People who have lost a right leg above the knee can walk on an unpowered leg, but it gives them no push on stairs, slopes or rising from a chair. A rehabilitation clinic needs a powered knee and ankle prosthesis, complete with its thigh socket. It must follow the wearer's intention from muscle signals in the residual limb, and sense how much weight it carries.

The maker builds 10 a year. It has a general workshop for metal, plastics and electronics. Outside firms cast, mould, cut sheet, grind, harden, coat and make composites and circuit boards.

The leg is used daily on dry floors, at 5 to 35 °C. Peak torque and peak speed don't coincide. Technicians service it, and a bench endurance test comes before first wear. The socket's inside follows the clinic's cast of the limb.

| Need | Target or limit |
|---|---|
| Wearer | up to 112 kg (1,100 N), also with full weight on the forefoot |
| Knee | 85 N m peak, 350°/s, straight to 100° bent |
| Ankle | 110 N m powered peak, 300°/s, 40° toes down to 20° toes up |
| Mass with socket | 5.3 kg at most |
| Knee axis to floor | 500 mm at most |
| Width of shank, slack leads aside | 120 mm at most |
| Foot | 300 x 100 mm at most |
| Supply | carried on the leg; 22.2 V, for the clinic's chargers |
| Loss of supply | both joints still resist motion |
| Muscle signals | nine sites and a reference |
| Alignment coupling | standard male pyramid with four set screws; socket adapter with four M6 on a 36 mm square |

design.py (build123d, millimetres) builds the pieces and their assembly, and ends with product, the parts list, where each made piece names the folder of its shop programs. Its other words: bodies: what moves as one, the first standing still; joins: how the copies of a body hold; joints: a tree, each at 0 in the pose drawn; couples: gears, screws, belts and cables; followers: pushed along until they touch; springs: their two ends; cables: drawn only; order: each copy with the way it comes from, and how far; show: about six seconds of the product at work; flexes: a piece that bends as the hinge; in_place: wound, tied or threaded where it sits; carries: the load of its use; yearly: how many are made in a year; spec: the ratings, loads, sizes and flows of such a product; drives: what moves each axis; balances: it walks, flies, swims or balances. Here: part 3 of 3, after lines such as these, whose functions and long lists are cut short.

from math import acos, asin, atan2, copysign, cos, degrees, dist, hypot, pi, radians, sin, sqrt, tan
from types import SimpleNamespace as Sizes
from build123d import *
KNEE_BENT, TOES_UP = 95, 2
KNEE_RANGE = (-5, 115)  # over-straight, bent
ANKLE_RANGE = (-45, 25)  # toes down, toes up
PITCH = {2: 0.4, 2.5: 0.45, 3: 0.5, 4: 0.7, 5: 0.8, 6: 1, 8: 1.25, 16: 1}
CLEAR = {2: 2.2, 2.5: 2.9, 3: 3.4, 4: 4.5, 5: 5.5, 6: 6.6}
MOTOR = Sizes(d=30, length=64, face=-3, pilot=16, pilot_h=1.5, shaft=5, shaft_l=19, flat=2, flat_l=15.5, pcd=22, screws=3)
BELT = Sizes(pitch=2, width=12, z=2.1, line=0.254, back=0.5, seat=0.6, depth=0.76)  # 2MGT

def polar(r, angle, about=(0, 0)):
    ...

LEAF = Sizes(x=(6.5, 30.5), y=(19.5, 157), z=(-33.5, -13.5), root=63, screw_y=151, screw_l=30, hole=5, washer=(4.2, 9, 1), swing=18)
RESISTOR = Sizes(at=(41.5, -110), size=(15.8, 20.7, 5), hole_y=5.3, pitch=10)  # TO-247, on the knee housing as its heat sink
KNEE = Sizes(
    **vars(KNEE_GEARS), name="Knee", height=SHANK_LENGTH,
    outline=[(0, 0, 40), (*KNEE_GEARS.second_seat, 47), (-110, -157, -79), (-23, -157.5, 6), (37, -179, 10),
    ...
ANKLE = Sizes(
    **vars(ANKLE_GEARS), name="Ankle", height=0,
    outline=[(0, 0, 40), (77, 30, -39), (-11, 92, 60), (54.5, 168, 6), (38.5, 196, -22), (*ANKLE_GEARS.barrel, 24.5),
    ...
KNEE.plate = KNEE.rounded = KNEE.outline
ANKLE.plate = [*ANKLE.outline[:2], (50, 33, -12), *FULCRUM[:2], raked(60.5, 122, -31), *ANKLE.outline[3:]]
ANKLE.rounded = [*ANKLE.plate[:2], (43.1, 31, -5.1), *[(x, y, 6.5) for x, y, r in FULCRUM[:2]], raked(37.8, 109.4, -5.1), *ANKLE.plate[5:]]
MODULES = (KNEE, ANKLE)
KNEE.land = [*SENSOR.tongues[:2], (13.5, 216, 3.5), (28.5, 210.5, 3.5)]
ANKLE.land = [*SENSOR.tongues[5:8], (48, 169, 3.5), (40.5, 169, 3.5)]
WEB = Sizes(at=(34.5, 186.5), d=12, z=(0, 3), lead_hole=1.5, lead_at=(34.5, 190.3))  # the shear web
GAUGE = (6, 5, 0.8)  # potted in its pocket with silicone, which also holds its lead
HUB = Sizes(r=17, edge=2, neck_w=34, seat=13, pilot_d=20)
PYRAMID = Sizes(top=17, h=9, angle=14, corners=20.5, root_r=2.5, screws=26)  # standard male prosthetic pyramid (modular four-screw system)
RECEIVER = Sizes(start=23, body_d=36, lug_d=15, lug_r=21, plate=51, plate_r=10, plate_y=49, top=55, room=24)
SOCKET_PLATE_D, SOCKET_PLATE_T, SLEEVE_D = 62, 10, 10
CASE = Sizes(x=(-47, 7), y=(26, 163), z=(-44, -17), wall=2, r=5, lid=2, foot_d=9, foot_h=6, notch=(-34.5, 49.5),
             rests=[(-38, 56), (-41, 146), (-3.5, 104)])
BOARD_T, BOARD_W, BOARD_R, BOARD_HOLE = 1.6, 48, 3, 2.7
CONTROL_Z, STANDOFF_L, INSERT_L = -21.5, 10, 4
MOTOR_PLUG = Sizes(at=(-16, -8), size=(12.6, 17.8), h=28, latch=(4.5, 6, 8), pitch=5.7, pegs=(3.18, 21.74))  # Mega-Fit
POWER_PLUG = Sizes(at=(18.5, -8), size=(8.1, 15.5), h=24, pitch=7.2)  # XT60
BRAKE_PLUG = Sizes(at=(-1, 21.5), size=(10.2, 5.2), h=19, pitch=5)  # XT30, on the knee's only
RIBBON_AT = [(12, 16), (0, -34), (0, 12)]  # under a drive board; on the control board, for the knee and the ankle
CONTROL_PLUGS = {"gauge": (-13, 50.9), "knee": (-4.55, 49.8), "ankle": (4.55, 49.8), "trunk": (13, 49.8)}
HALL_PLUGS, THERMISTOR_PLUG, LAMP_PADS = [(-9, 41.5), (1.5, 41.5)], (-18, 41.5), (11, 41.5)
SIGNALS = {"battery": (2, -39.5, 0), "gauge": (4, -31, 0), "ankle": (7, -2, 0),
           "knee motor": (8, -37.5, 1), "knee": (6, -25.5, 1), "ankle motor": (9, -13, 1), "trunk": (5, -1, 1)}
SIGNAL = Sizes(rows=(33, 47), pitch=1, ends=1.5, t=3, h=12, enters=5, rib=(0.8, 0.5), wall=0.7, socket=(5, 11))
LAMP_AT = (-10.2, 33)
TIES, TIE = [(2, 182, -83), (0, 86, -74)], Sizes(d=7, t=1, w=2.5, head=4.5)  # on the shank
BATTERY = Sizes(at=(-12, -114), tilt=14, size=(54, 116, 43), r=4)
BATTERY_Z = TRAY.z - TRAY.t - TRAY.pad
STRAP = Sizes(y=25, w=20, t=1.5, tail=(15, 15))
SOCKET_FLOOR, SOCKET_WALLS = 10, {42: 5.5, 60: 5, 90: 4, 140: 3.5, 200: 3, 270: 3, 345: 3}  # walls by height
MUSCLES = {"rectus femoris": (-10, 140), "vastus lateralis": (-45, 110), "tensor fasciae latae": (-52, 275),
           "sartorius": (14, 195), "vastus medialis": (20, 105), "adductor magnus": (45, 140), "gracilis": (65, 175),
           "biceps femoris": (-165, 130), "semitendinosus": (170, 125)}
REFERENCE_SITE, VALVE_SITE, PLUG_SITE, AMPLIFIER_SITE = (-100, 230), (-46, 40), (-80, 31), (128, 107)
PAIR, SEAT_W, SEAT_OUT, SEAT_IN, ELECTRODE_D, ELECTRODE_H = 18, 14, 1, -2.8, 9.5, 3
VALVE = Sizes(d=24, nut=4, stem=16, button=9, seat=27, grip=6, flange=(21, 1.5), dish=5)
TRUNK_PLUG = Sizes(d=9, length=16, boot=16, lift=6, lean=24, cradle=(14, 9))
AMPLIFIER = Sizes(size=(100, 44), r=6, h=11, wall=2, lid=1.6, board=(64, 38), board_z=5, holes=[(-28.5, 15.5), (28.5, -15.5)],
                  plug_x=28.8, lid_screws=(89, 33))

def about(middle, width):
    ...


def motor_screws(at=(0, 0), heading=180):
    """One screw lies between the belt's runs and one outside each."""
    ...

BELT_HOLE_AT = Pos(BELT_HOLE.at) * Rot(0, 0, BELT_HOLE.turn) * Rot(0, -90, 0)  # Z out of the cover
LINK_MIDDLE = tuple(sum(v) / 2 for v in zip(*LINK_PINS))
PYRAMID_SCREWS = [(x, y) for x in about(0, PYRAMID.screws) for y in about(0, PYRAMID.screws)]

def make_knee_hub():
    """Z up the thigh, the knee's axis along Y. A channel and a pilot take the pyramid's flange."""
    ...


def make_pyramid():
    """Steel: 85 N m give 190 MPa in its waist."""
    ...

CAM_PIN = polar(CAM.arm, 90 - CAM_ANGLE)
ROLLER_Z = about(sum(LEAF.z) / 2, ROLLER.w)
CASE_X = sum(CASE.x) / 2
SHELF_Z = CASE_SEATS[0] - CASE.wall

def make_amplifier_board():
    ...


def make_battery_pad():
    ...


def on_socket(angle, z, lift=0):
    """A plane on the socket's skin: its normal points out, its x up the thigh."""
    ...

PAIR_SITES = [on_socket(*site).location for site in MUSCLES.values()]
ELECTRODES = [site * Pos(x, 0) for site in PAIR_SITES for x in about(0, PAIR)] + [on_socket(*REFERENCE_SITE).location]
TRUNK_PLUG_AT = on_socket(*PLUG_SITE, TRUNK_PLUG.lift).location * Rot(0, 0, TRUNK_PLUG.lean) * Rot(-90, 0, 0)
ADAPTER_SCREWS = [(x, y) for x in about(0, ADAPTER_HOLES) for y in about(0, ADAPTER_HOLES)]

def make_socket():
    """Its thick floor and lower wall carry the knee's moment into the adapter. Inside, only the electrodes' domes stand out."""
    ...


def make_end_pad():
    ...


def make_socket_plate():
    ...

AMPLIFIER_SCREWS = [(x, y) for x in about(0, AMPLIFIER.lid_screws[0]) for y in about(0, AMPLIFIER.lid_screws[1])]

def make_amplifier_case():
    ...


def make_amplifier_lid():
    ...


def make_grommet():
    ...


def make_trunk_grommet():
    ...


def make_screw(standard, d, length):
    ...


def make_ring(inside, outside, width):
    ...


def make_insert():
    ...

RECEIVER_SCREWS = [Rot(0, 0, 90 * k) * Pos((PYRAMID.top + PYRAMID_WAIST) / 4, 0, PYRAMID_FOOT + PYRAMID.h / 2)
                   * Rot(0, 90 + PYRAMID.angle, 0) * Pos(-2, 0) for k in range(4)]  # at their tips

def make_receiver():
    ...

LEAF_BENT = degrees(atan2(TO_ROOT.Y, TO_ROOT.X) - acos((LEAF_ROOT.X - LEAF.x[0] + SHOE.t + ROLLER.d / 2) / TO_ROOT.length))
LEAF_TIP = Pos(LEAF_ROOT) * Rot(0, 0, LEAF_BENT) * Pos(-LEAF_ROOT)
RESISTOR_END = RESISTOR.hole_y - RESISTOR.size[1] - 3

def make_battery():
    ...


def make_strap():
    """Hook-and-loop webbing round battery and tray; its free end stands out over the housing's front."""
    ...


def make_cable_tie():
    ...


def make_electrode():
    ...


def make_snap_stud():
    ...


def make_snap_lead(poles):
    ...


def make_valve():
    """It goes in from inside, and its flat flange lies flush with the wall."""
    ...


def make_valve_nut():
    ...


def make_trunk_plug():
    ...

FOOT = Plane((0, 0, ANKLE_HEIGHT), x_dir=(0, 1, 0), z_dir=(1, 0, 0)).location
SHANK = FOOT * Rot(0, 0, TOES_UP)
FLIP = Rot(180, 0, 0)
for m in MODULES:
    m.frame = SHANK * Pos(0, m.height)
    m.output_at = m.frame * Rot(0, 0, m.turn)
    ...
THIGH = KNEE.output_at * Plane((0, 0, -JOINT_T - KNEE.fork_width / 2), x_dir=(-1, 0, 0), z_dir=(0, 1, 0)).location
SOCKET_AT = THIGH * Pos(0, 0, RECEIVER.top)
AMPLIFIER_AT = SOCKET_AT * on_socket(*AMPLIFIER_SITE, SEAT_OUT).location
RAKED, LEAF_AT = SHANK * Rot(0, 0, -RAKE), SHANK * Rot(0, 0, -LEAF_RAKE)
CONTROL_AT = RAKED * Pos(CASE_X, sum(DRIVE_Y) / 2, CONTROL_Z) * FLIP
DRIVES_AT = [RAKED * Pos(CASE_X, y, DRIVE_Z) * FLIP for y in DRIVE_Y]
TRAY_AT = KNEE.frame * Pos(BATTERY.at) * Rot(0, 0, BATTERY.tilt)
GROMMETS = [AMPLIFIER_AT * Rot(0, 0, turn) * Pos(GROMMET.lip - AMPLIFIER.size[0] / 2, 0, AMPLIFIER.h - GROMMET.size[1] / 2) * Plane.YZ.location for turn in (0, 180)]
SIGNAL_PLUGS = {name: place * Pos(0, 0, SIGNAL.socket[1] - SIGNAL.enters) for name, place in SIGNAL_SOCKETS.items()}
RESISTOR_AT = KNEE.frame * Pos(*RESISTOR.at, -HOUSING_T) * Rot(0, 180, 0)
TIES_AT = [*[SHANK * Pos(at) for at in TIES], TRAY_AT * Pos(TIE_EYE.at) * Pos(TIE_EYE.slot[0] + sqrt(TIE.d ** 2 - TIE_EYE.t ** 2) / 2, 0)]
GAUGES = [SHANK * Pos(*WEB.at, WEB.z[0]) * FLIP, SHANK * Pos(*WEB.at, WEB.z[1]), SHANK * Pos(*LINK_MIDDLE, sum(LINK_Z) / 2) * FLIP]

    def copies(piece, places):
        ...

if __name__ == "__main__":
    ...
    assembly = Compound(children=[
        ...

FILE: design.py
        TRAY_AT * Pos(0, 0, BATTERY_Z) * make_battery_pad(),  # Battery pad-1
        TRAY_AT * Pos(0, 0, BATTERY_Z) * make_battery(),  # Battery-1
        TRAY_AT * Pos(0, STRAP.y) * make_strap(),  # Strap-1
        THIGH * make_knee_hub(),  # Knee hub-1
        THIGH * make_pyramid(),  # Pyramid-1
        *copies(make_screw("ISO7380", 4, 12), [THIGH * Pos(*at, HUB.r) for at in PYRAMID_SCREWS]),  # Pyramid screw
        THIGH * make_receiver(),  # Receiver-1
        *copies(make_screw("ISO4026", 8, 12), [THIGH * p * Pos(0, 0, 12) for p in RECEIVER_SCREWS]),  # Alignment screw
        SOCKET_AT * make_socket(),  # Socket-1
        SOCKET_AT * Pos(0, 0, SOCKET_FLOOR) * make_socket_plate(),  # Socket plate-1
        SOCKET_AT * Pos(0, 0, SOCKET_FLOOR + SOCKET_PLATE_T) * make_end_pad(),  # End pad-1
        *copies(make_ring(CLEAR[6], SLEEVE_D, SOCKET_FLOOR), [SOCKET_AT * Pos(at) for at in ADAPTER_SCREWS]),  # Socket sleeve
        *copies(make_screw("ISO10642", 6, 25), [THIGH * Pos(*at, RECEIVER.plate_y) * FLIP for at in ADAPTER_SCREWS]),  # Adapter screw
        SOCKET_AT * on_socket(*VALVE_SITE, SEAT_OUT).location * make_valve(),  # Suction valve-1
        SOCKET_AT * on_socket(*VALVE_SITE, SEAT_OUT).location * make_valve_nut(),  # Valve nut-1
        *copies(make_electrode(), [SOCKET_AT * p * Pos(0, 0, SEAT_IN) for p in ELECTRODES]),  # Electrode
        *copies(make_snap_stud(), [SOCKET_AT * p * Pos(0, 0, SEAT_OUT) for p in ELECTRODES]),  # Snap stud
        *copies(make_snap_lead(2), [SOCKET_AT * p * Pos(0, 0, SEAT_OUT) for p in PAIR_SITES]),  # Lead clip
        SOCKET_AT * ELECTRODES[-1] * Pos(0, 0, SEAT_OUT) * make_snap_lead(1),  # Reference clip-1
        AMPLIFIER_AT * make_amplifier_case(),  # Amplifier case-1
        *copies(make_insert(), [AMPLIFIER_AT * Pos(*at, AMPLIFIER.board_z) for at in AMPLIFIER.holes]),  # Insert
        *copies(make_insert(), [AMPLIFIER_AT * Pos(*at, AMPLIFIER.h) for at in AMPLIFIER_SCREWS]),  # Insert
        AMPLIFIER_AT * Pos(0, 0, AMPLIFIER.board_z) * make_amplifier_board(),  # Amplifier board-1
        *copies(make_screw("ISO7380", 2.5, 6), [AMPLIFIER_AT * Pos(*at, AMPLIFIER.board_z + BOARD_T) for at in AMPLIFIER.holes]),  # Board screw
        AMPLIFIER_AT * make_amplifier_lid(),  # Amplifier lid-1
        *copies(make_screw("ISO7380", 2.5, 6), [AMPLIFIER_AT * Pos(*at, AMPLIFIER.h + AMPLIFIER.lid) for at in AMPLIFIER_SCREWS]),  # Amplifier screw
        GROMMETS[0] * make_trunk_grommet(),  # Trunk grommet-1
        GROMMETS[1] * make_grommet(),  # Grommet-1
        SOCKET_AT * TRUNK_PLUG_AT * make_trunk_plug(),  # Trunk plug-1
        *copies(make_cable_tie(), [at * Rot(-90, 0, turn) for at, turn in zip(TIES_AT, (-90, 0, 0))]),  # Cable tie
    ])

# ================================================================ harness
def spot(place, *at):
    return list((place * Pos(*at)).position) if at else list(place.position)


def way(place, *direction):
    return list((place * Pos(*direction)).position - place.position)


def fixed(place, at, direction, body="shank"):
    """A point where a cable has a set direction."""
    return [[body, spot(place, *at), way(place, *direction)]]


def via(place, *points, body="shank"):
    return [[body, spot(place, *at)] for at in points]


def cable(d, through, finish="black rubber"):
    """A cable that runs smoothly through its points."""
    points = [Vector(stop[1]) for stop in through]
    smooth = lambda a, b, c: list(((b - a) * (c - b).length ** 2 + (c - b) * (b - a).length ** 2).normalized())
    return {"d": d, "finish": finish, "through": [stop if len(stop) == 3 else [*stop, smooth(*points[k - 1:k + 2])] for k, stop in enumerate(through)]}


def over_socket(*sites, lift=2.5):
    """Points along a fair line through places (angle, z) on the socket's skin."""
    line = Edge.make_spline([Vector(site) for site in sites])
    count = round(line.length / 22) + 1
    return [["thigh", spot(SOCKET_AT * on_socket(*tuple(line @ (k / count))[:2], lift).location)] for k in range(count + 1)]


UP, DOWN, INWARD, OUTWARD = (0, 1, 0), (0, -1, 0), (0, 0, 1), (0, 0, -1)


def signal_plug(name):
    return fixed(SIGNAL_PLUGS[name], (0, 0, SIGNAL.h), OUTWARD)


def down_to(name, dx, dz):
    """Down the shank through both ties, at (dx, dz) from the bundle's middle, to a plug on the lid."""
    return [stop for x, y, z in TIES for stop in fixed(SHANK, (x + dx, y, z + dz), DOWN)] + signal_plug(name)


LANES = {"battery": -44, "gauge": -31, "ankle": -6, "lamp": -20}  # where leads pass between the upper row's sockets


def lane(name, z):
    return [stop for y in about(SIGNAL.rows[1], SIGNAL.socket[0] + 1) for stop in fixed(RAKED, (LANES[name], y, z), UP)]


def pigtail(name, x, plug):
    """From a signal socket over the shelf's edge to the control board; its flat cable is drawn as one core."""
    _, start, row = SIGNALS[name]
    shelf = fixed(RAKED, (start, SIGNAL.rows[row] + SIGNAL.socket[0] / 2, SHELF_Z - 3), UP) + ([] if row else lane(name, SHELF_Z - 3))
    return cable(0.6, shelf + fixed(RAKED, (CASE_X + x, CASE.notch[1] + 2.5, SHELF_Z + 5), INWARD) + plug, "grey plastic")


def edge_plug(name):
    x, y = CONTROL_PLUGS[name]
    return fixed(CONTROL_AT, (x, y, BOARD_T + 1.6), DOWN)


def upright_plug(x, y):
    return fixed(CONTROL_AT, (x, y + 5, BOARD_T + 8), DOWN) + fixed(CONTROL_AT, (x, y, BOARD_T + 3), OUTWARD)


def drive_plug(place, plug, x=0, y=0):
    return fixed(place, (plug.at[0] + x, plug.at[1] + y, BOARD_T + plug.h), OUTWARD)


def from_motor(m, x=0, y=0):
    return fixed(m.frame * Pos(m.motor), (x, y, MOTOR.face - MOTOR.length), OUTWARD)


def from_battery(x, z):
    return fixed(TRAY_AT, (x, -BATTERY.size[1] / 2, z), DOWN)


def ribbon(drive, at):
    start, end = CONTROL_AT * Pos(*at, BOARD_T + 3), drive * Pos(*RIBBON_AT[0], -3)
    return (fixed(start, (0, 0, 0), INWARD) + fixed(start, (0, 3, 3), UP) + fixed(end, (0, -3, -3), UP) + fixed(end, (0, 0, 0), INWARD))


# Each electrode's lead, in the order in which they enter the amplifier: its clip, the way it leaves, and its run over the socket
LEAD_RUNS = [("vastus medialis", -90, [(45, 108), (82, 132), (104, 176)]), ("adductor magnus", -90, [(66, 146), (88, 166), (106, 186)]),
             ("gracilis", -90, [(88, 179), (112, 193)]), ("sartorius", -90, [(38, 199), (75, 212), (118, 202)]),
             ("tensor fasciae latae", 90, [(284, 271), (220, 254), (170, 240), (132, 210)]), (None, 90, [(236, 229), (180, 226), (138, 204)]),
             ("rectus femoris", 90, [(326, 142), (270, 165), (200, 206), (144, 200)]),
             ("vastus lateralis", 90, [(291, 114), (230, 168), (190, 196), (146, 194)]),
             ("biceps femoris", 30, [(180, 172), (152, 188)]), ("semitendinosus", 30, [(160, 160), (148, 180)])]


def electrode_lead(place, muscle, leaves, sites):
    clip, y = SOCKET_AT * on_socket(*MUSCLES.get(muscle, REFERENCE_SITE), SEAT_OUT).location, (4.5 - place) * 2
    at = polar(SEAT_W / 2, leaves, (PAIR / 2 * (leaves < 90), 0))
    return cable(1.8, fixed(clip, (*at, 2), polar(1, leaves), "thigh") + over_socket(*sites)
                 + fixed(AMPLIFIER_AT, (AMPLIFIER.size[0] / 2 + 6, y, 8), (-1, 0, 0), "thigh")
                 + fixed(AMPLIFIER_AT, (AMPLIFIER.plug_x + 2, y, 8), (-1, 0, 0), "thigh"))


ANKLE_DRIVE, KNEE_DRIVE = DRIVES_AT
CABLES = [
    # motors: three phases in a sleeve; the ankle's spare length stands in a loop
    cable(6, from_motor(KNEE) + via(SHANK, (36, 215, -94), (6, 197, -103), (-11, 168, -94)) + drive_plug(KNEE_DRIVE, MOTOR_PLUG)),
    cable(6, from_motor(ANKLE) + fixed(SHANK, (-17, 213, -90), UP) + fixed(SHANK, (-26, 292, -100), UP) + via(SHANK, (-5, 314, -103))
          + fixed(SHANK, (16, 292, -106), DOWN) + via(SHANK, (5, 248, -110), (-5, 199, -110), (-14, 155, -102), (-21, 116, -90))
          + drive_plug(ANKLE_DRIVE, MOTOR_PLUG)),
    # battery to each drive, and the brake resistor
    *[cable(3.5, from_battery(x, z - side * 2) + fixed(SHANK, (*bend, out - side * 2), DOWN) + drive_plug(drive, POWER_PLUG, y=side * POWER_PLUG.pitch / 2), colour)
      for drive, x, z, bend, out in ((KNEE_DRIVE, 20, -56, (21, 160), -74), (ANKLE_DRIVE, 13, -56, (13, 107), -76))
      for side, colour in ((1, "red rubber"), (-1, "black rubber"))],
    *[cable(2, fixed(RESISTOR_AT, (-side * RESISTOR.pitch / 2, RESISTOR_END, RESISTOR.size[2] / 2), DOWN)
            + via(SHANK * Pos(side * 1.1, 0), (38, 249, -34), (29, 235, -66), (15, 205, -71), (5, 165, -66), (-3, 128, -66))
            + drive_plug(KNEE_DRIVE, BRAKE_PLUG, x=side * BRAKE_PLUG.pitch / 2)) for side in (1, -1)],
    cable(1.4, from_battery(8, -60) + via(SHANK, (5, 205, -67)) + down_to("battery", -2.7, 0.6)),
    # motors' sensors, angle sensors and the load gauges: signals only, several cores in each sheath
    cable(1.4, from_motor(KNEE, -4, -9) + via(SHANK, (36, 211, -76), (10, 200, -77)) + down_to("knee motor", -1.5, 2.2)),
    cable(1.4, from_motor(ANKLE, 13, 2) + via(SHANK, (0.5, 189, -74)) + down_to("ankle motor", 0.4, 2.7)),
    cable(2.4, fixed(KNEE.cap_at, (0, 9, 1.7), UP) + fixed(KNEE.cap_at, (0, 24, 1.7), UP)
          + via(SHANK, (-13, 355, -69), (4, 342, -68), (17, 310, -65), (13, 262, -72), (3, 215, -79)) + down_to("knee", -0.3, -2.2)),
    cable(1.6, fixed(ANKLE.cap_at, (0, 9, 2), UP) + fixed(ANKLE.cap_at, (0, 16, 2), UP) + fixed(ANKLE.cap_at, (0, 22.5, 9), INWARD)
          + fixed(ANKLE.cap_at, (0, 22.5, 20), INWARD) + fixed(RAKED, (-2.6, 27.4, -62), UP) + signal_plug("ankle")),
    cable(1.4, fixed(GAUGES[0], (0, 0, GAUGE[2]), INWARD) + via(SHANK, (34.5, 187, -25), (31, 200, -60), (16, 210, -75), (1, 201, -78))
          + down_to("gauge", -2.4, -1.2)),
    cable(0.4, fixed(GAUGES[1], (0, GAUGE[1] / 2 - 0.2, GAUGE[2]), UP) + fixed(SHANK, (*WEB.lead_at, sum(WEB.z) / 2), OUTWARD)
          + fixed(GAUGES[0], (0, 0.2 - GAUGE[1] / 2, GAUGE[2]), UP)),
    cable(1, fixed(GAUGES[2], (0, 0, GAUGE[2]), INWARD) + fixed(SHANK, (*LINK_MIDDLE, -10), OUTWARD)
          + via(SHANK, (-17, 221, -16), (8, 209, -16), (27, 191, -17)) + fixed(GAUGES[0], (-2, 0, 11), OUTWARD) + fixed(GAUGES[0], (-2, 0, GAUGE[2]), OUTWARD)),
    # inside the case; each ten-core ribbon is drawn as one core
    *[cable(0.6, ribbon(drive, at), "grey plastic") for drive, at in zip((KNEE_DRIVE, ANKLE_DRIVE), RIBBON_AT[1:])],
    *[pigtail(name, x, edge_plug(name)) for name, (x, y) in CONTROL_PLUGS.items()],
    *[pigtail(name, x + 1.5, upright_plug(x, y)) for name, (x, y) in zip(("knee motor", "ankle motor", "battery"), (*HALL_PLUGS, THERMISTOR_PLUG))],
    *[cable(0.8, fixed(RAKED, (LAMP_AT[0] + x, LAMP_AT[1], CASE.z[0] + 4.5), UP) + lane("lamp", SHELF_Z - 2.5 - x / 2.5)
            + fixed(RAKED, (LANES["lamp"] + 2 + x / 2, CASE.notch[1] + 3, SHELF_Z + 3), INWARD)
            + fixed(CONTROL_AT, (LAMP_PADS[0] + x, LAMP_PADS[1] + 5, BOARD_T + 5), DOWN) + fixed(CONTROL_AT, (LAMP_PADS[0] + x, LAMP_PADS[1], BOARD_T), OUTWARD))
      for x in (-1.27, 1.27)],
    # EMG: electrodes to amplifier, amplifier to plug, and a free loop behind the knee
    *[electrode_lead(place, *run) for place, run in enumerate(LEAD_RUNS)],
    cable(3, fixed(AMPLIFIER_AT, (-AMPLIFIER.plug_x - 2, 0, 8.2), (-1, 0, 0), "thigh")
          + fixed(AMPLIFIER_AT, (-AMPLIFIER.size[0] / 2 - 3, 0, 8), (-1, 0, 0), "thigh")
          + over_socket((104, 40), (60, 56), (0, 61), (-54, 57), lift=3) + fixed(SOCKET_AT * TRUNK_PLUG_AT, (0, 0, -TRUNK_PLUG.length / 2), INWARD, "thigh")),
    cable(3, fixed(SOCKET_AT * TRUNK_PLUG_AT, (0, 0, TRUNK_PLUG.length / 2 + TRUNK_PLUG.boot), INWARD, "thigh")
          + via(SHANK, (80, 340, -68), (85, 309, -45), (84, 277, -27), (62, 260, -25), (32, 286, -25)) + fixed(TIES_AT[2], (2, 0, 0), UP)
          + via(SHANK, (13, 335, -37), (20, 320, -54), (25, 288, -64), (13, 262, -80), (6, 222, -83))
          + down_to("trunk", 1.9, 0.2)),
]


# ================================================================ the product
IN, OUT = [1, 0, 0], [-1, 0, 0]  # toward the other leg, and away from it


def some(piece, *numbers):
    """The copies first to last of a piece."""
    return [f"{piece}-{k}" for k in range(numbers[0], numbers[-1] + 1)]


def signals(half):
    return [f"{name.capitalize()} signal {half}-1" for name in SIGNALS]


def put(names, direction, travel):
    return {"put": [names] if isinstance(names, str) else names, "from": direction, "travel": travel}


def group(name, first, *steps):
    return {"group": name, "steps": [{"put": [first]}, *steps]}


def made(material, finish, *names):
    return {name: {"folder": name.lower().replace(" ", "_"), "material": material, "finish": finish} for name in names}


def bought(what, finish, grams, **more):
    return {"bought": what, "finish": finish, "grams": grams, **more}


def thread(d, z0, z1, at=(0, 0), male=False):
    return {"male": male, "d": d, "pitch": PITCH[d], "from": [*at, z0], "to": [*at, z1]}


def on_leaf(y):
    return spot(LEAF_AT * LEAF_TIP, sum(LEAF.x) / 2, y, sum(LEAF.z) / 2)


def output_side(m, i):
    """What turns with a module's output shaft."""
    return [f"{m.name} output shaft-1", f"{m.name} output sprocket-1", f"Magnet holder-{i}", f"Magnet-{i}",
            *some("Output bearing inner", *m.ball_bearings), *some("Thrust washer", *m.ball_bearings), *some("Stop pad", 2 * i - 1, 2 * i)]


def fit_bearing(size, n, direction, travel=15):
    return put([f"{size} bearing outer-{n}", f"{size} bearing inner-{n}"], direction, travel)


def fit_carriers(n, outside, inside):
    """Both carriers of one wall, with their rings and screws."""
    steps = []
    for size, screws in (("Small", 4 * n), ("Large", 16 + 4 * n)):
        steps += [put(f"{size} carrier-{n}", outside, 70), put(f"{size} clamp ring-{n}", inside, 25),
                  put(some("Carrier screw", screws - 3, screws), outside, 70)]
    return steps


def build_module(m, i, hub, *fit_cheek):
    """A housing with its motor and joint. While the shaft is pressed in, a forked shim backs the hub on the cheek,
    and a sleeve through the cheek's hole backs the knee's inner ring."""
    a, name = 2 * i - 1, m.name
    return group(
        f"{name} module", f"{name} housing-1",
        put([f"Dowel-{i}", f"Link pin-{i}"], IN, 15),
        *fit_cheek, *fit_carriers(a, OUT, IN),
        put([f"{name} motor stator-1", f"{name} motor rotor-1"], OUT, 90), put(some("Motor screw", 3 * i - 2, 3 * i), IN, 15),
        put(hub, way(m.frame * Rot(0, 0, m.fork_turn), 0, -1, 0), 90),
        put(f"{name} output shaft-1", IN, 80), put(f"Felt seal-{i}", IN, 30))


def close_module(m, i):
    """The endless chains are looped round their loose wheels, and the whole train goes in as one. Sprocket and bearing are pressed
    on with the shaft's end on an anvil in the cheek's hole, so no ball takes the force; only then does the sensor close that hole."""
    a, b, last, name = 2 * i - 1, 2 * i, m.ball_bearings[-1], m.name
    first_screw = 1 + (i - 1) * len(KNEE.screws)
    return [
        group(f"{name} first stage", f"First shaft-{i}", fit_bearing("Small", a, OUT), put(f"Large pulley-{i}", IN, 25),
              put(f"Small shim-{i}", IN, 15), fit_bearing("Small", b, IN)),
        group(f"{name} sprocket", f"{name} output sprocket-1", put(some("Stop pad", a, b), IN, 15)),
        group(f"{name} train", f"Second shaft-{i}", put(f"{name} middle sprocket-1", OUT, 20), put(f"Large shim-{i}", OUT, 15),
              fit_bearing("Large", a, OUT), fit_bearing("Large", b, IN),
              put(f"@{name} first stage", IN, 40), {"put": [f"{name} middle chain-1"], "in_place": "wound"},
              put(f"@{name} sprocket", IN, 30), *[{"put": [chain], "in_place": "wound"} for chain in some(f"{name} output chain", 1, 2)]),
        put(f"@{name} train", IN, 40), put(f"Thrust washer-{last}", IN, 20), fit_bearing("Output", last, IN), put(f"Stop post-{i}", IN, 25),
        put(f"Magnet holder-{i}", OUT, 15), put(f"Magnet-{i}", OUT, 10),
        group(f"{name} sensor", f"{name} sensor cap-1", put(f"Angle sensor-{i}", IN, 10)),
        put(f"@{name} sensor", OUT, 15), put(some("Cap screw", a, b), OUT, 15),
        group(f"{name} belt drive", f"{name} motor pulley-1", {"put": [f"{name} belt-1"], "in_place": "wound"}), put(f"@{name} belt drive", IN, 25),
        group(f"{name} lid", f"{name} cover-1", *fit_carriers(b, IN, OUT)),
        put(f"@{name} lid", IN, 35), put([*some("Cover screw", first_screw, first_screw + len(m.screws) - 1), f"Link screw-{i}"], IN, 30),
        group(f"{name} cap", f"Motor cap-{i}", put(f"O-ring-{i}", OUT, 5)), put(f"@{name} cap", IN, 10)]


def train(m, i):
    """A module's three fast shafts: name, centre, small wheel, the wheel that it drives, and what joins the two."""
    joint = m.name.lower()
    return [(f"{joint} second shaft", m.second, f"Second shaft-{i}", f"{m.name} output sprocket-1", some(f"{m.name} output chain", 1, 2), joint, m.output),
            (f"{joint} first shaft", m.first, f"First shaft-{i}", f"{m.name} middle sprocket-1", [f"{m.name} middle chain-1"], f"{joint} second shaft", m.middle),
            (f"{joint} rotor", m.motor, f"{m.name} motor pulley-1", f"Large pulley-{i}", [f"{m.name} belt-1"], f"{joint} first shaft", m.belt)]


NUMBERED = [(KNEE, 1), (ANKLE, 2)]
ALLOY = "aluminium 7075-T6"
WEARER = 1100  # newtons: 112 kg
MOTORS = {joint: f"four-pole brushless motor 30 x 64, 24 V 200 W, {winding} mN m/A, with Hall sensors and winding thermistor"
          for joint, winding in (("Knee", 18), ("Ankle", 27.6))}
amplifier_up = way(AMPLIFIER_AT, 0, 0, 1)

product = {
    "name": "Powered knee and ankle prosthesis",
    "yearly": 10,
    "pieces": {
        **made(ALLOY, "aluminium", "Knee housing", "Knee cover", "Ankle housing", "Ankle cover", "Link", "Small carrier", "Large carrier",
               "Large pulley", "Knee hub", "Foot bracket", "Magnet holder", "Socket plate", "Motor cap"),
        **made(ALLOY, "dark grey anodised", "Load sensor"),
        **made(ALLOY, "black anodised", "Foot plate"),
        **{f"{m.name} sensor cap": {"folder": "sensor_cap", "material": ALLOY, "finish": "black anodised"} for m in MODULES},
        **made("case-hardening steel 16MnCr5", "steel", "First shaft", "Second shaft"),
        **made("alloy steel 42CrMo4", "blackened steel", "Knee middle sprocket", "Ankle middle sprocket", "Knee output sprocket",
               "Ankle output sprocket", "Knee output shaft", "Ankle output shaft", "Stop post"),
        **made("alloy steel 42CrMo4", "nickel", "Pyramid"),
        **made("stainless steel 304", "stainless steel", "Small clamp ring", "Large clamp ring", "Spring keeper"),
        **made("tool steel O1", "blackened steel", "Spring shoe", "Cam roller", "Cam pin"),
        **made("spring steel", "blackened steel", "Spring saddle"),
        **made("rubber", "black rubber", "Toe cap"),
        **made("foam", "black rubber", "Sole", "Battery pad", "End pad"),
        **made("rubber NBR", "black rubber", "Stop pad", "Grommet", "Trunk grommet"),
        **made("PA12", "black plastic", "Electronics case", "Case lid", "Socket", "Amplifier case", "Amplifier lid"),
        **made("PA12", "#8d8b83 plastic", "Battery tray"),
        **made("FR4", "green plastic", "Control board", "Drive board", "Amplifier board"),
        # Screws in metal go in with thread locker, adapter screws, valve and electrodes with sealant
        **{name: {"bought": what, "finish": "blackened steel"} for name, what in {
            "Cover screw": "ISO4762 M3x25", "Carrier screw": "ISO4762 M2x5", "Motor screw": "ISO7380 M3x6",
            "Cap screw": "ISO4762 M2.5x8", "Link screw": "ISO4762 M4x20", "Tongue screw": "ISO10642 M5x12", "Foot screw": "ISO10642 M6x20",
            "Leaf set screw": "ISO7380 M4x30", "Keeper screw": "ISO7380 M3x8", "Case screw": "ISO10642 M3x12", "Board screw": "ISO7380 M2.5x6",
            "Lid screw": "ISO4762 M2.5x20", "Tray screw": "ISO10642 M3x10", "Resistor screw": "ISO7380 M3x10", "Pyramid screw": "ISO7380 M4x12",
            "Alignment screw": "ISO4026 M8x12", "Adapter screw": "ISO10642 M6x25", "Amplifier screw": "ISO7380 M2.5x6"}.items()},
        "Dowel": {"bought": "ISO2338 3x10"}, "Link pin": {"bought": "ISO2338 6x24"}, "Insert": {"bought": "INSERT M2.5x4"},
        "O-ring": {"bought": "ORING 28x1", "finish": "black rubber"},
        "Magnet": {"bought": "MAGNET 6x3"},  # magnetised across its diameter
        "Lamp": {"bought": "LED 3", "finish": "#20e060 plastic"},
        **{f"Small bearing {ring}": {"bought": "BEARING 688"} for ring in ("outer", "inner")},  # sealed
        **{f"{size} bearing {ring}": bought(f"full-complement ball bearing {kind}", "steel", grams)
           for size, kind, shares in (("Large", "6901 2RS, 12x24x6, 2.3 kN static", (8, 4)), ("Output", "6903 2RS, 17x30x7, 3.8 kN static", (13, 7)))
           for ring, grams in zip(("outer", "inner"), shares)},
        "Cheek bush": bought("flanged dry bush 17x19x9, flange 25x1, fibre-filled polymer, 80 MPa", "dark grey plastic", 1),
        **{f"{joint} motor stator": bought(motor, "black paint", 230, threads=[thread(3, 0, -4.5, at) for at in motor_screws()])
           for joint, motor in MOTORS.items()},
        **{f"{joint} motor rotor": bought(motor, "steel", 70) for joint, motor in MOTORS.items()},
        **{f"{m.name} motor pulley": bought(f"flanged pulley {m.belt.pinion}-2MGT-{BELT.width}, 5 mm bore with a flat", "steel", grams)
           for m, grams in zip(MODULES, (7, 9))},
        **{f"{m.name} belt": bought(f"toothed belt {m.belt.pitches * BELT.pitch}-2MGT-{BELT.width}", "black rubber", 5, material="rubber CR") for m in MODULES},
        **{f"{m.name} middle chain": bought(f"roller chain ANSI 25H, {m.middle.pitches} links, endless", "steel", 46) for m in MODULES},
        **{f"{m.name} output chain": bought(f"roller chain ANSI 25H, {m.output.pitches} links, endless, of a matched pair", "steel", 48) for m in MODULES},
        "Leaf spring": bought("eight pultruded carbon flats 20 x 3 x 137.5, T700 in epoxy, 1600 MPa in bending, drilled", "#222222 plastic", 101,
                              material="carbon fibre"),
        "Leaf washer": bought("rubber washer 4.2x9x1", "black rubber", 0.1, material="rubber NBR"),
        "Roller bush": bought("steel-backed PTFE bush ISO 3547 8x10x8", "steel", 1.6),
        "Blanking plug": bought("headed rubber blanking plug for a 7 mm hole", "black rubber", 0.5, material="rubber NBR"),
        # Shims and thrust washers are picked by thickness, for 0.05 of end float
        "Small shim": bought("shim washer 8x12x0.5", "steel", 0.25),
        "Large shim": bought("shim washer DIN 988 12x18x0.5", "steel", 0.55),
        "Thrust washer": bought("shim washer DIN 988 17x24x1", "steel", 1.8),
        "Felt seal": bought("felt ring 24x31x3", "black felt", 0.3, material="felt"),
        "Socket sleeve": bought("spacer sleeve 6.6x10x10", "aluminium", 1.2),
        "Angle sensor": bought("absolute magnetic encoder module, 20 mm, 12 bit, 3.3 V", "green plastic", 2),
        "Gauge bridge": bought("strain gauge full bridge, 1 kohm, 3.3 V, sealed, with its span resistor", "#b8742a plastic", 0.2),
        "Standoff": bought("hexagon standoff M2.5x10, male and female", "brass", 1.3, threads=[thread(2.5, 0, -5, male=True), thread(2.5, STANDOFF_L, 2)]),
        "Motor plug": bought("Mega-Fit header and latching plug, 2 x 3 poles, 46 A a phase", "#e6dfcc plastic", 10),
        "Power plug": bought("XT60 header and plug, 60 A", "black plastic", 7),
        "Brake plug": bought("XT30 header and plug, 30 A", "black plastic", 2),
        **{f"{name.capitalize()} signal {half}": bought(f"keyed {what}, 1 mm pitch, {poles} poles", "black plastic", 0.4, material="PA6")
           for name, (poles, *_) in SIGNALS.items() for half, what in (("socket", "wire-to-wire socket with pigtail"), ("plug", "plug with thumb latch"))},
        "Brake resistor": bought("thick-film resistor TO-247, 3.3 ohm 100 W", "black plastic", 4),
        "Battery": bought("lithium-polymer battery 6S 22.2 V 4.6 Ah 25C with protection, balancer, thermistor and 80 A fuse", "#3b3a40 plastic", 640),
        "Strap": bought("hook-and-loop strap 20 x 300", "black fabric", 6, material="fabric"),
        "Receiver": bought("four-hole prosthetic socket adapter with pyramid receiver, titanium", "stainless steel", 90, threads=[
            {**thread(8, 0, 0), "from": spot(p, 0, 0, RECEIVER.lug_r - PYRAMID.top / 2), "to": spot(p, 0, 0, 4)} for p in RECEIVER_SCREWS]),
        "Suction valve": bought("flush one-way suction valve for prosthetic sockets", "dark grey plastic", 4,
                                threads=[thread(VALVE.stem, VALVE.nut, -VALVE.grip, male=True)]),
        "Valve nut": bought("fluted plastic ring nut M16 x 1", "dark grey plastic", 1, threads=[thread(VALVE.stem, 0, VALVE.nut)]),
        "Electrode": bought("EMG dome electrode 9.5, M3", "stainless steel", 1.6, threads=[thread(3, 0, SEAT_OUT - SEAT_IN + 3, male=True)]),
        "Snap stud": bought("EMG snap stud 4 mm, M3", "stainless steel", 1.4, threads=[thread(3, 0, 3.8)]),
        "Lead clip": bought("shielded EMG lead with two-pole snap clip", "black plastic", 3),
        "Reference clip": bought("EMG lead with one-pole snap clip", "black plastic", 2),
        "Cable tie": bought("cable tie 2.5 x 100", "black plastic", 0.3, material="PA6"),
        "Trunk plug": bought("push-pull cable plug and socket, 4 poles, 5 V", "dark grey plastic", 12),
    },
    "bodies": {
        "foot": ["Foot bracket-1", "Cam pin-1", "Foot plate-1", "Sole-1", "Toe cap-1", *some("Foot screw", 1, 2), *output_side(ANKLE, 2)],
        "shank": [
            *[f"{m.name} {piece}-1" for m in MODULES for piece in ("housing", "cover", "motor stator", "belt", "middle chain", "sensor cap")],
            *signals("socket"), *signals("plug"),
            *[name for piece, count in {
                "Knee output chain": 2, "Ankle output chain": 2, "Cheek bush": 1, "Spring saddle": 1,
                "Cover screw": 11, "Dowel": 2, "Small carrier": 4, "Large carrier": 4, "Small clamp ring": 4, "Large clamp ring": 4,
                "Carrier screw": 32, "Small bearing outer": 4, "Large bearing outer": 4, "Output bearing outer": 3, "Motor screw": 6,
                "Motor cap": 2, "O-ring": 2, "Felt seal": 2, "Stop post": 2, "Angle sensor": 2, "Cap screw": 4, "Link": 1, "Link pin": 2,
                "Link screw": 2, "Load sensor": 1, "Gauge bridge": 3, "Tongue screw": 4, "Leaf spring": 1, "Leaf set screw": 1,
                "Leaf washer": 1, "Spring keeper": 1, "Keeper screw": 2, "Blanking plug": 1, "Electronics case": 1, "Case screw": 2, "Insert": 8,
                "Control board": 1, "Standoff": 8, "Drive board": 2, "Board screw": 4, "Case lid": 1, "Lid screw": 4, "Lamp": 1, "Motor plug": 2,
                "Power plug": 2, "Brake plug": 1, "Brake resistor": 1, "Resistor screw": 1, "Battery tray": 1,
                "Tray screw": 3, "Battery pad": 1, "Battery": 1, "Strap": 1, "Cable tie": 3}.items() for name in some(piece, 1, count)]],
        "roller": ["Cam roller-1", "Roller bush-1"],
        "spring tip": ["Spring shoe-1"],
        "thigh": [*output_side(KNEE, 1), *some("Insert", 9, 14), *some("Board screw", 5, 6), *[name for piece, count in {
            "Knee hub": 1, "Pyramid": 1, "Pyramid screw": 4, "Receiver": 1, "Alignment screw": 4, "Socket": 1, "Socket plate": 1,
            "Socket sleeve": 4, "Adapter screw": 4, "Suction valve": 1, "Valve nut": 1, "End pad": 1, "Grommet": 1, "Trunk grommet": 1,
            "Electrode": 19, "Snap stud": 19, "Lead clip": 9, "Reference clip": 1, "Amplifier case": 1, "Amplifier board": 1,
            "Amplifier lid": 1, "Amplifier screw": 4, "Trunk plug": 1}.items() for name in some(piece, 1, count)]],
        **{body: names for m, i in NUMBERED for body, names in zip([t[0] for t in train(m, i)], (
            [f"Second shaft-{i}", f"{m.name} middle sprocket-1", f"Large shim-{i}", *some("Large bearing inner", 2 * i - 1, 2 * i)],
            [f"First shaft-{i}", f"Large pulley-{i}", f"Small shim-{i}", *some("Small bearing inner", 2 * i - 1, 2 * i)],
            [f"{m.name} motor rotor-1", f"{m.name} motor pulley-1"]))},
    },
    "joins": [
        *[join for m, i in NUMBERED for n in (2 * i - 1, 2 * i) for join in (
            [f"Small bearing inner-{n}", f"First shaft-{i}", "press"], [f"Large bearing inner-{n}", f"Second shaft-{i}", "press"],
            [f"Stop pad-{n}", f"{m.name} output sprocket-1", "glue"])],
        *[[f"Output bearing inner-{n}", f"{m.name} output shaft-1", "press"] for m in MODULES for n in m.ball_bearings],
        ["Output bearing outer-1", "Knee housing-1", "press"], ["Cheek bush-1", "Ankle housing-1", "press"],
        *[join for m, i in NUMBERED for join in (
            [f"{m.name} motor pulley-1", f"{m.name} motor rotor-1", "glue"],
            [f"{m.name} output shaft-1", f"{m.name} output sprocket-1", "press"], [f"O-ring-{i}", f"{m.name} cover-1", "press"],
            [f"{m.name} middle sprocket-1", f"Second shaft-{i}", "glue"], [f"Large pulley-{i}", f"First shaft-{i}", "glue"],
            [f"Magnet holder-{i}", f"{m.name} output shaft-1", "glue"], [f"Magnet-{i}", f"Magnet holder-{i}", "glue"],
            [f"Angle sensor-{i}", f"{m.name} sensor cap-1", "glue"], [f"Felt seal-{i}", f"{m.name} housing-1", "glue"],
            [f"Stop post-{i}", f"{m.name} housing-1", "glue"],
            [f"Motor plug-{i}", f"Drive board-{i}", "solder"], [f"Power plug-{i}", f"Drive board-{i}", "solder"])],  # only their headers
        ["Knee output shaft-1", "Knee hub-1", "press"], ["Ankle output shaft-1", "Foot bracket-1", "press"],
        ["Cam pin-1", "Foot bracket-1", "press"], ["Roller bush-1", "Cam roller-1", "press"], ["Blanking plug-1", "Ankle cover-1", "press"],
        ["Brake plug-1", "Drive board-2", "solder"], ["Battery pad-1", "Battery tray-1", "glue"],
        *[join for socket, plug in zip(signals("socket"), signals("plug")) for join in ([socket, "Electronics case-1", "glue"], [plug, socket, "snap"])],
        ["End pad-1", "Socket plate-1", "glue"], ["Spring saddle-1", "Leaf spring-1", "glue"],
        *[[name, "Load sensor-1", "glue"] for name in some("Gauge bridge", 1, 2)], ["Gauge bridge-3", "Link-1", "glue"],
        ["Sole-1", "Foot plate-1", "glue"], ["Toe cap-1", "Foot plate-1", "glue"],
        ["Spring shoe-1", "Leaf spring-1", "glue"], ["Lamp-1", "Case lid-1", "glue"], ["Cable tie-3", "Battery tray-1", "tie"],
        ["Strap-1", "Battery tray-1", "tie"], ["Strap-1", "Battery-1", "tie"],  # it closes on itself by hook and loop
        # The knurled inserts are melted in
        *[[name, "Electronics case-1", "press"] for name in some("Insert", 1, 8)],
        *[[name, "Amplifier case-1", "press"] for name in some("Insert", 9, 14)],
        # Of the trunk plug only the fixed half is glued
        *[[name, "Socket-1", "glue"] for name in ("Socket plate-1", *some("Socket sleeve", 1, 4), "Amplifier case-1", "Trunk plug-1")],
        # Spring snaps, which pull off by hand
        *[[f"Lead clip-{(n + 1) // 2}", f"Snap stud-{n}", "clamp"] for n in range(1, 19)], ["Reference clip-1", "Snap stud-19", "clamp"],
    ],
    "joints": [  # the controller's ranges, at whose ends the stop posts touch their pads
        {"name": "ankle", "type": "hinge", "on": "foot", "moves": "shank", "at": spot(ANKLE.frame), "axis": IN,
         "range": [a - TOES_UP for a in ANKLE_RANGE]},
        {"name": "knee", "type": "hinge", "on": "shank", "moves": "thigh", "at": spot(KNEE.frame), "axis": IN,
         "range": [KNEE_BENT - a for a in KNEE_RANGE[::-1]]},
        {"name": "spring", "type": "hinge", "on": "shank", "moves": "spring tip", "flexes": "Leaf spring-1",  # it bends all along
         "at": on_leaf(LEAF.root), "axis": IN, "range": [-LEAF_BENT, LEAF.swing]},
        {"name": "roller", "type": "hinge", "on": "foot", "moves": "roller", "at": spot(FOOT, *CAM_PIN, sum(ROLLER_Z) / 2), "axis": IN},
        *[{"name": name, "type": "hinge", "on": "shank", "moves": name, "at": spot(m.frame, *at), "axis": IN}
          for m, i in NUMBERED for name, at, *_ in train(m, i)],
    ],
    "couples": [{"follows": name, "drive": drive, "between": [small, large], "belt": belt, "ratio": stage.ratio}
                for m, i in NUMBERED for name, _, small, large, belts, drive, stage in train(m, i) for belt in belts],
    "springs": [{"copy": "Leaf spring-1", "from": ["shank", on_leaf(LEAF.root)], "to": ["spring tip", on_leaf(LEAF.y[0])]}],
    "followers": [{"joint": "spring", "between": ["Spring shoe-1", "Cam roller-1"], "toward": -1}],
    "drives": [
        {"joint": "knee", "by": ["Knee motor stator-1", "Knee motor rotor-1"], "rated": 20, "peak": 85, "speed": 350, "brake": False},
        {"joint": "ankle", "by": ["Ankle motor stator-1", "Ankle motor rotor-1"], "rated": 13, "peak": 110, "speed": 300, "brake": False}],
    "balances": True,  # its wearer balances on it, and it doesn't stand alone
    # Rails: 22.2 V from the battery through its 80 A fuse and protection switch, by one XT60 plug to each drive board; these plugs
    #   are the main disconnect, and the battery is charged through one of them. On each drive board, 12 V 0.1 A for the gates and
    #   3.3 V 0.1 A for the current meters. By the ribbons, fused at 1 A, to the control board: 5 V 1 A and 3.3 V 0.5 A.
    #   The regulator on which the drive depends is a switching type, picked for low loss: at most 84 °C in the case's 45 °C air.
    # What the battery can't take back from either drive goes, above 28 V, by the upper board's chopper and XT30 plug to the brake resistor, 8.5 A.
    # Knee motor, 33 A peak: upper drive board, sleeved lead to the upper white plug; Hall sensors and thermistor to control J3.
    # Ankle motor, 39 A peak: lower drive board, sleeved lead to the lower white plug; Hall sensors and thermistor to control J4.
    #   As a winding warms, the controller first buzzes the motors to warn the wearer, then lowers the current gradually.
    # Angle sensors: knee to J7, ankle to J8. Battery thermistor to J9. Lamp to D1. The inertial unit is on the board.
    # Load: the gauges of web and link, in parallel and trimmed to give the sum of both forces, to J6, the only plug of 0.8 mm pitch.
    # EMG: nine pairs and a reference to amplifier J1; 5 V and CAN from control J5 by the trunk plug to amplifier J2.
    # A soft mesh sleeve with a hook-and-loop seam is closed over the shank's slack leads last; it isn't drawn.
    # No brakes and no stop button: when the watchdog trips or the supply fails, the drives short the windings, which damps both joints.
    "cables": CABLES,
    "order": [
        group("cam", "Cam roller-1", put("Roller bush-1", IN, 12)),
        group("ankle hub", "Foot bracket-1", put("Cam pin-1", IN, 25), put("@cam", OUT, 15)),
        build_module(ANKLE, 2, "@ankle hub", put("Cheek bush-1", IN, 80)), {"put": ["@Ankle module"]},
        group("load sensor", "Load sensor-1", put("Gauge bridge-1", OUT, 20), put("Gauge bridge-2", IN, 20)),
        put("@load sensor", IN, 30), put(some("Tongue screw", 3, 4), OUT, 60),
        build_module(KNEE, 1, "Knee hub-1", fit_bearing("Output", 1, IN, 80), put("Thrust washer-1", IN, 80)),
        put("@Knee module", OUT, 30), put(some("Tongue screw", 1, 2), OUT, 60),
        group("link", "Link-1", put("Gauge bridge-3", OUT, 10)), put("@link", IN, 20),
        *close_module(ANKLE, 2), *close_module(KNEE, 1), put("Blanking plug-1", way(SHANK * BELT_HOLE_AT, 0, 0, 1), 15),
        put("Pyramid-1", way(THIGH, 0, 0, 1), 30), put(some("Pyramid screw", 1, 4), way(THIGH, 0, 0, 1), 30),
        put("Foot plate-1", [0, 0, -1], 20), put(some("Foot screw", 1, 2), [0, 0, -1], 30),
        put("Sole-1", [0, 0, -1], 20), put("Toe cap-1", [0, 0, 1], 20),
        group("leaves", "Leaf spring-1", put("Spring saddle-1", way(LEAF_AT, 1, 0, 0), 10)),
        put("Spring shoe-1", way(LEAF_AT, 1, 0, 0), 40), put("@leaves", OUT, 40),
        put("Leaf washer-1", way(LEAF_AT, 1, 0, 0), 10), put("Leaf set screw-1", way(LEAF_AT, 1, 0, 0), 35),
        put("Spring keeper-1", OUT, 10), put(some("Keeper screw", 1, 2), OUT, 15),
        put("Brake resistor-1", OUT, 20), put("Resistor screw-1", OUT, 20),
        group("case", "Electronics case-1", put(some("Insert", 1, 8), OUT, 35), put(signals("socket"), OUT, 15)),
        put("@case", OUT, 60), put(some("Case screw", 1, 2), OUT, 45), put("Control board-1", OUT, 35), put(some("Standoff", 1, 8), OUT, 35),
        group("ankle drive", "Drive board-1", put(["Motor plug-1", "Power plug-1"], OUT, 10)), put("@ankle drive", OUT, 30),
        group("knee drive", "Drive board-2", put(["Motor plug-2", "Power plug-2", "Brake plug-1"], OUT, 10)), put("@knee drive", OUT, 30),
        put(some("Board screw", 1, 4), OUT, 25),
        group("lid", "Case lid-1", put("Lamp-1", IN, 15)), put("@lid", OUT, 35), put(some("Lid screw", 1, 4), OUT, 30),
        put("Battery tray-1", OUT, 70), put(some("Tray screw", 1, 3), OUT, 30), put("Battery pad-1", OUT, 70), put("Battery-1", OUT, 70),
        {"put": ["Strap-1"], "in_place": "threaded"},
        group("socket", "Socket-1",
              put("Socket plate-1", way(THIGH, 0, 0, 1), 350), put(some("Socket sleeve", 1, 4), way(THIGH, 0, 0, -1), 20),
              put("Receiver-1", way(THIGH, 0, 0, -1), 20), put(some("Adapter screw", 1, 4), way(THIGH, 0, 0, -1), 45),
              put("End pad-1", way(THIGH, 0, 0, 1), 350),
              put("Alignment screw-2", way(THIGH * RECEIVER_SCREWS[1], 0, 0, 1), 20),  # tightened through the key slots, with the knee straight
              *[put(name, way(SOCKET_AT * on_socket(*VALVE_SITE).location, 0, 0, side), 20) for name, side in (("Suction valve-1", -1), ("Valve nut-1", 1))],
              *[put(f"{piece}-{n}", way(SOCKET_AT * site, 0, 0, side), 15)
                for n, site in enumerate(ELECTRODES, 1) for piece, side in (("Electrode", -1), ("Snap stud", 1))],
              *[put(name, way(SOCKET_AT * site, 0, 0, 1), 15) for name, site in zip([*some("Lead clip", 1, 9), "Reference clip-1"], ELECTRODES[::2])],
              group("amplifier", "Amplifier case-1", put(some("Insert", 9, 14), amplifier_up, 20), put("Amplifier board-1", amplifier_up, 20),
                    put(some("Board screw", 5, 6), amplifier_up, 20), put(["Grommet-1", "Trunk grommet-1"], amplifier_up, 20),
                    put("Amplifier lid-1", amplifier_up, 20), put(some("Amplifier screw", 1, 4), amplifier_up, 25)),
              put("@amplifier", amplifier_up, 20), put("Trunk plug-1", way(SOCKET_AT * TRUNK_PLUG_AT, 0, 0, 1), 30)),
        put("@socket", way(THIGH * RECEIVER_SCREWS[1], -1, 0, 0), 40),
        *[put(f"Alignment screw-{n}", way(THIGH * RECEIVER_SCREWS[n - 1], 0, 0, 1), 15) for n in (1, 3, 4)],
        put(signals("plug"), OUT, 15), {"put": some("Cable tie", 1, 3), "in_place": "tied"},
    ],
    "show": [{"light": True, "seconds": 0.3}, {"move": {"ankle": 16, "knee": -10}, "seconds": 0.8}, {"move": {"ankle": -2, "knee": 93}, "seconds": 1.5},
             {"move": {"ankle": -16, "knee": 85}, "seconds": 0.7}, {"move": {"ankle": 14, "knee": 88}, "seconds": 1},
             {"move": {"ankle": -22, "knee": 60}, "seconds": 0.8}, {"move": {"ankle": 0, "knee": 0}, "seconds": 1.1}],
    "carries": [{"on": ["Knee hub-1"], "newtons": WEARER}],
    "spec": {"grams": 5300, "volts": 22.2,
             "loads": [{"joint": "knee", "newton_metres": 85}, {"joint": "ankle", "newton_metres": 110},
                       {"on": "Socket-1", "newtons": 300, "way": [0, 0, -1], "at": spot(THIGH, 0, 0, 280)}]},  # rising from a chair
}
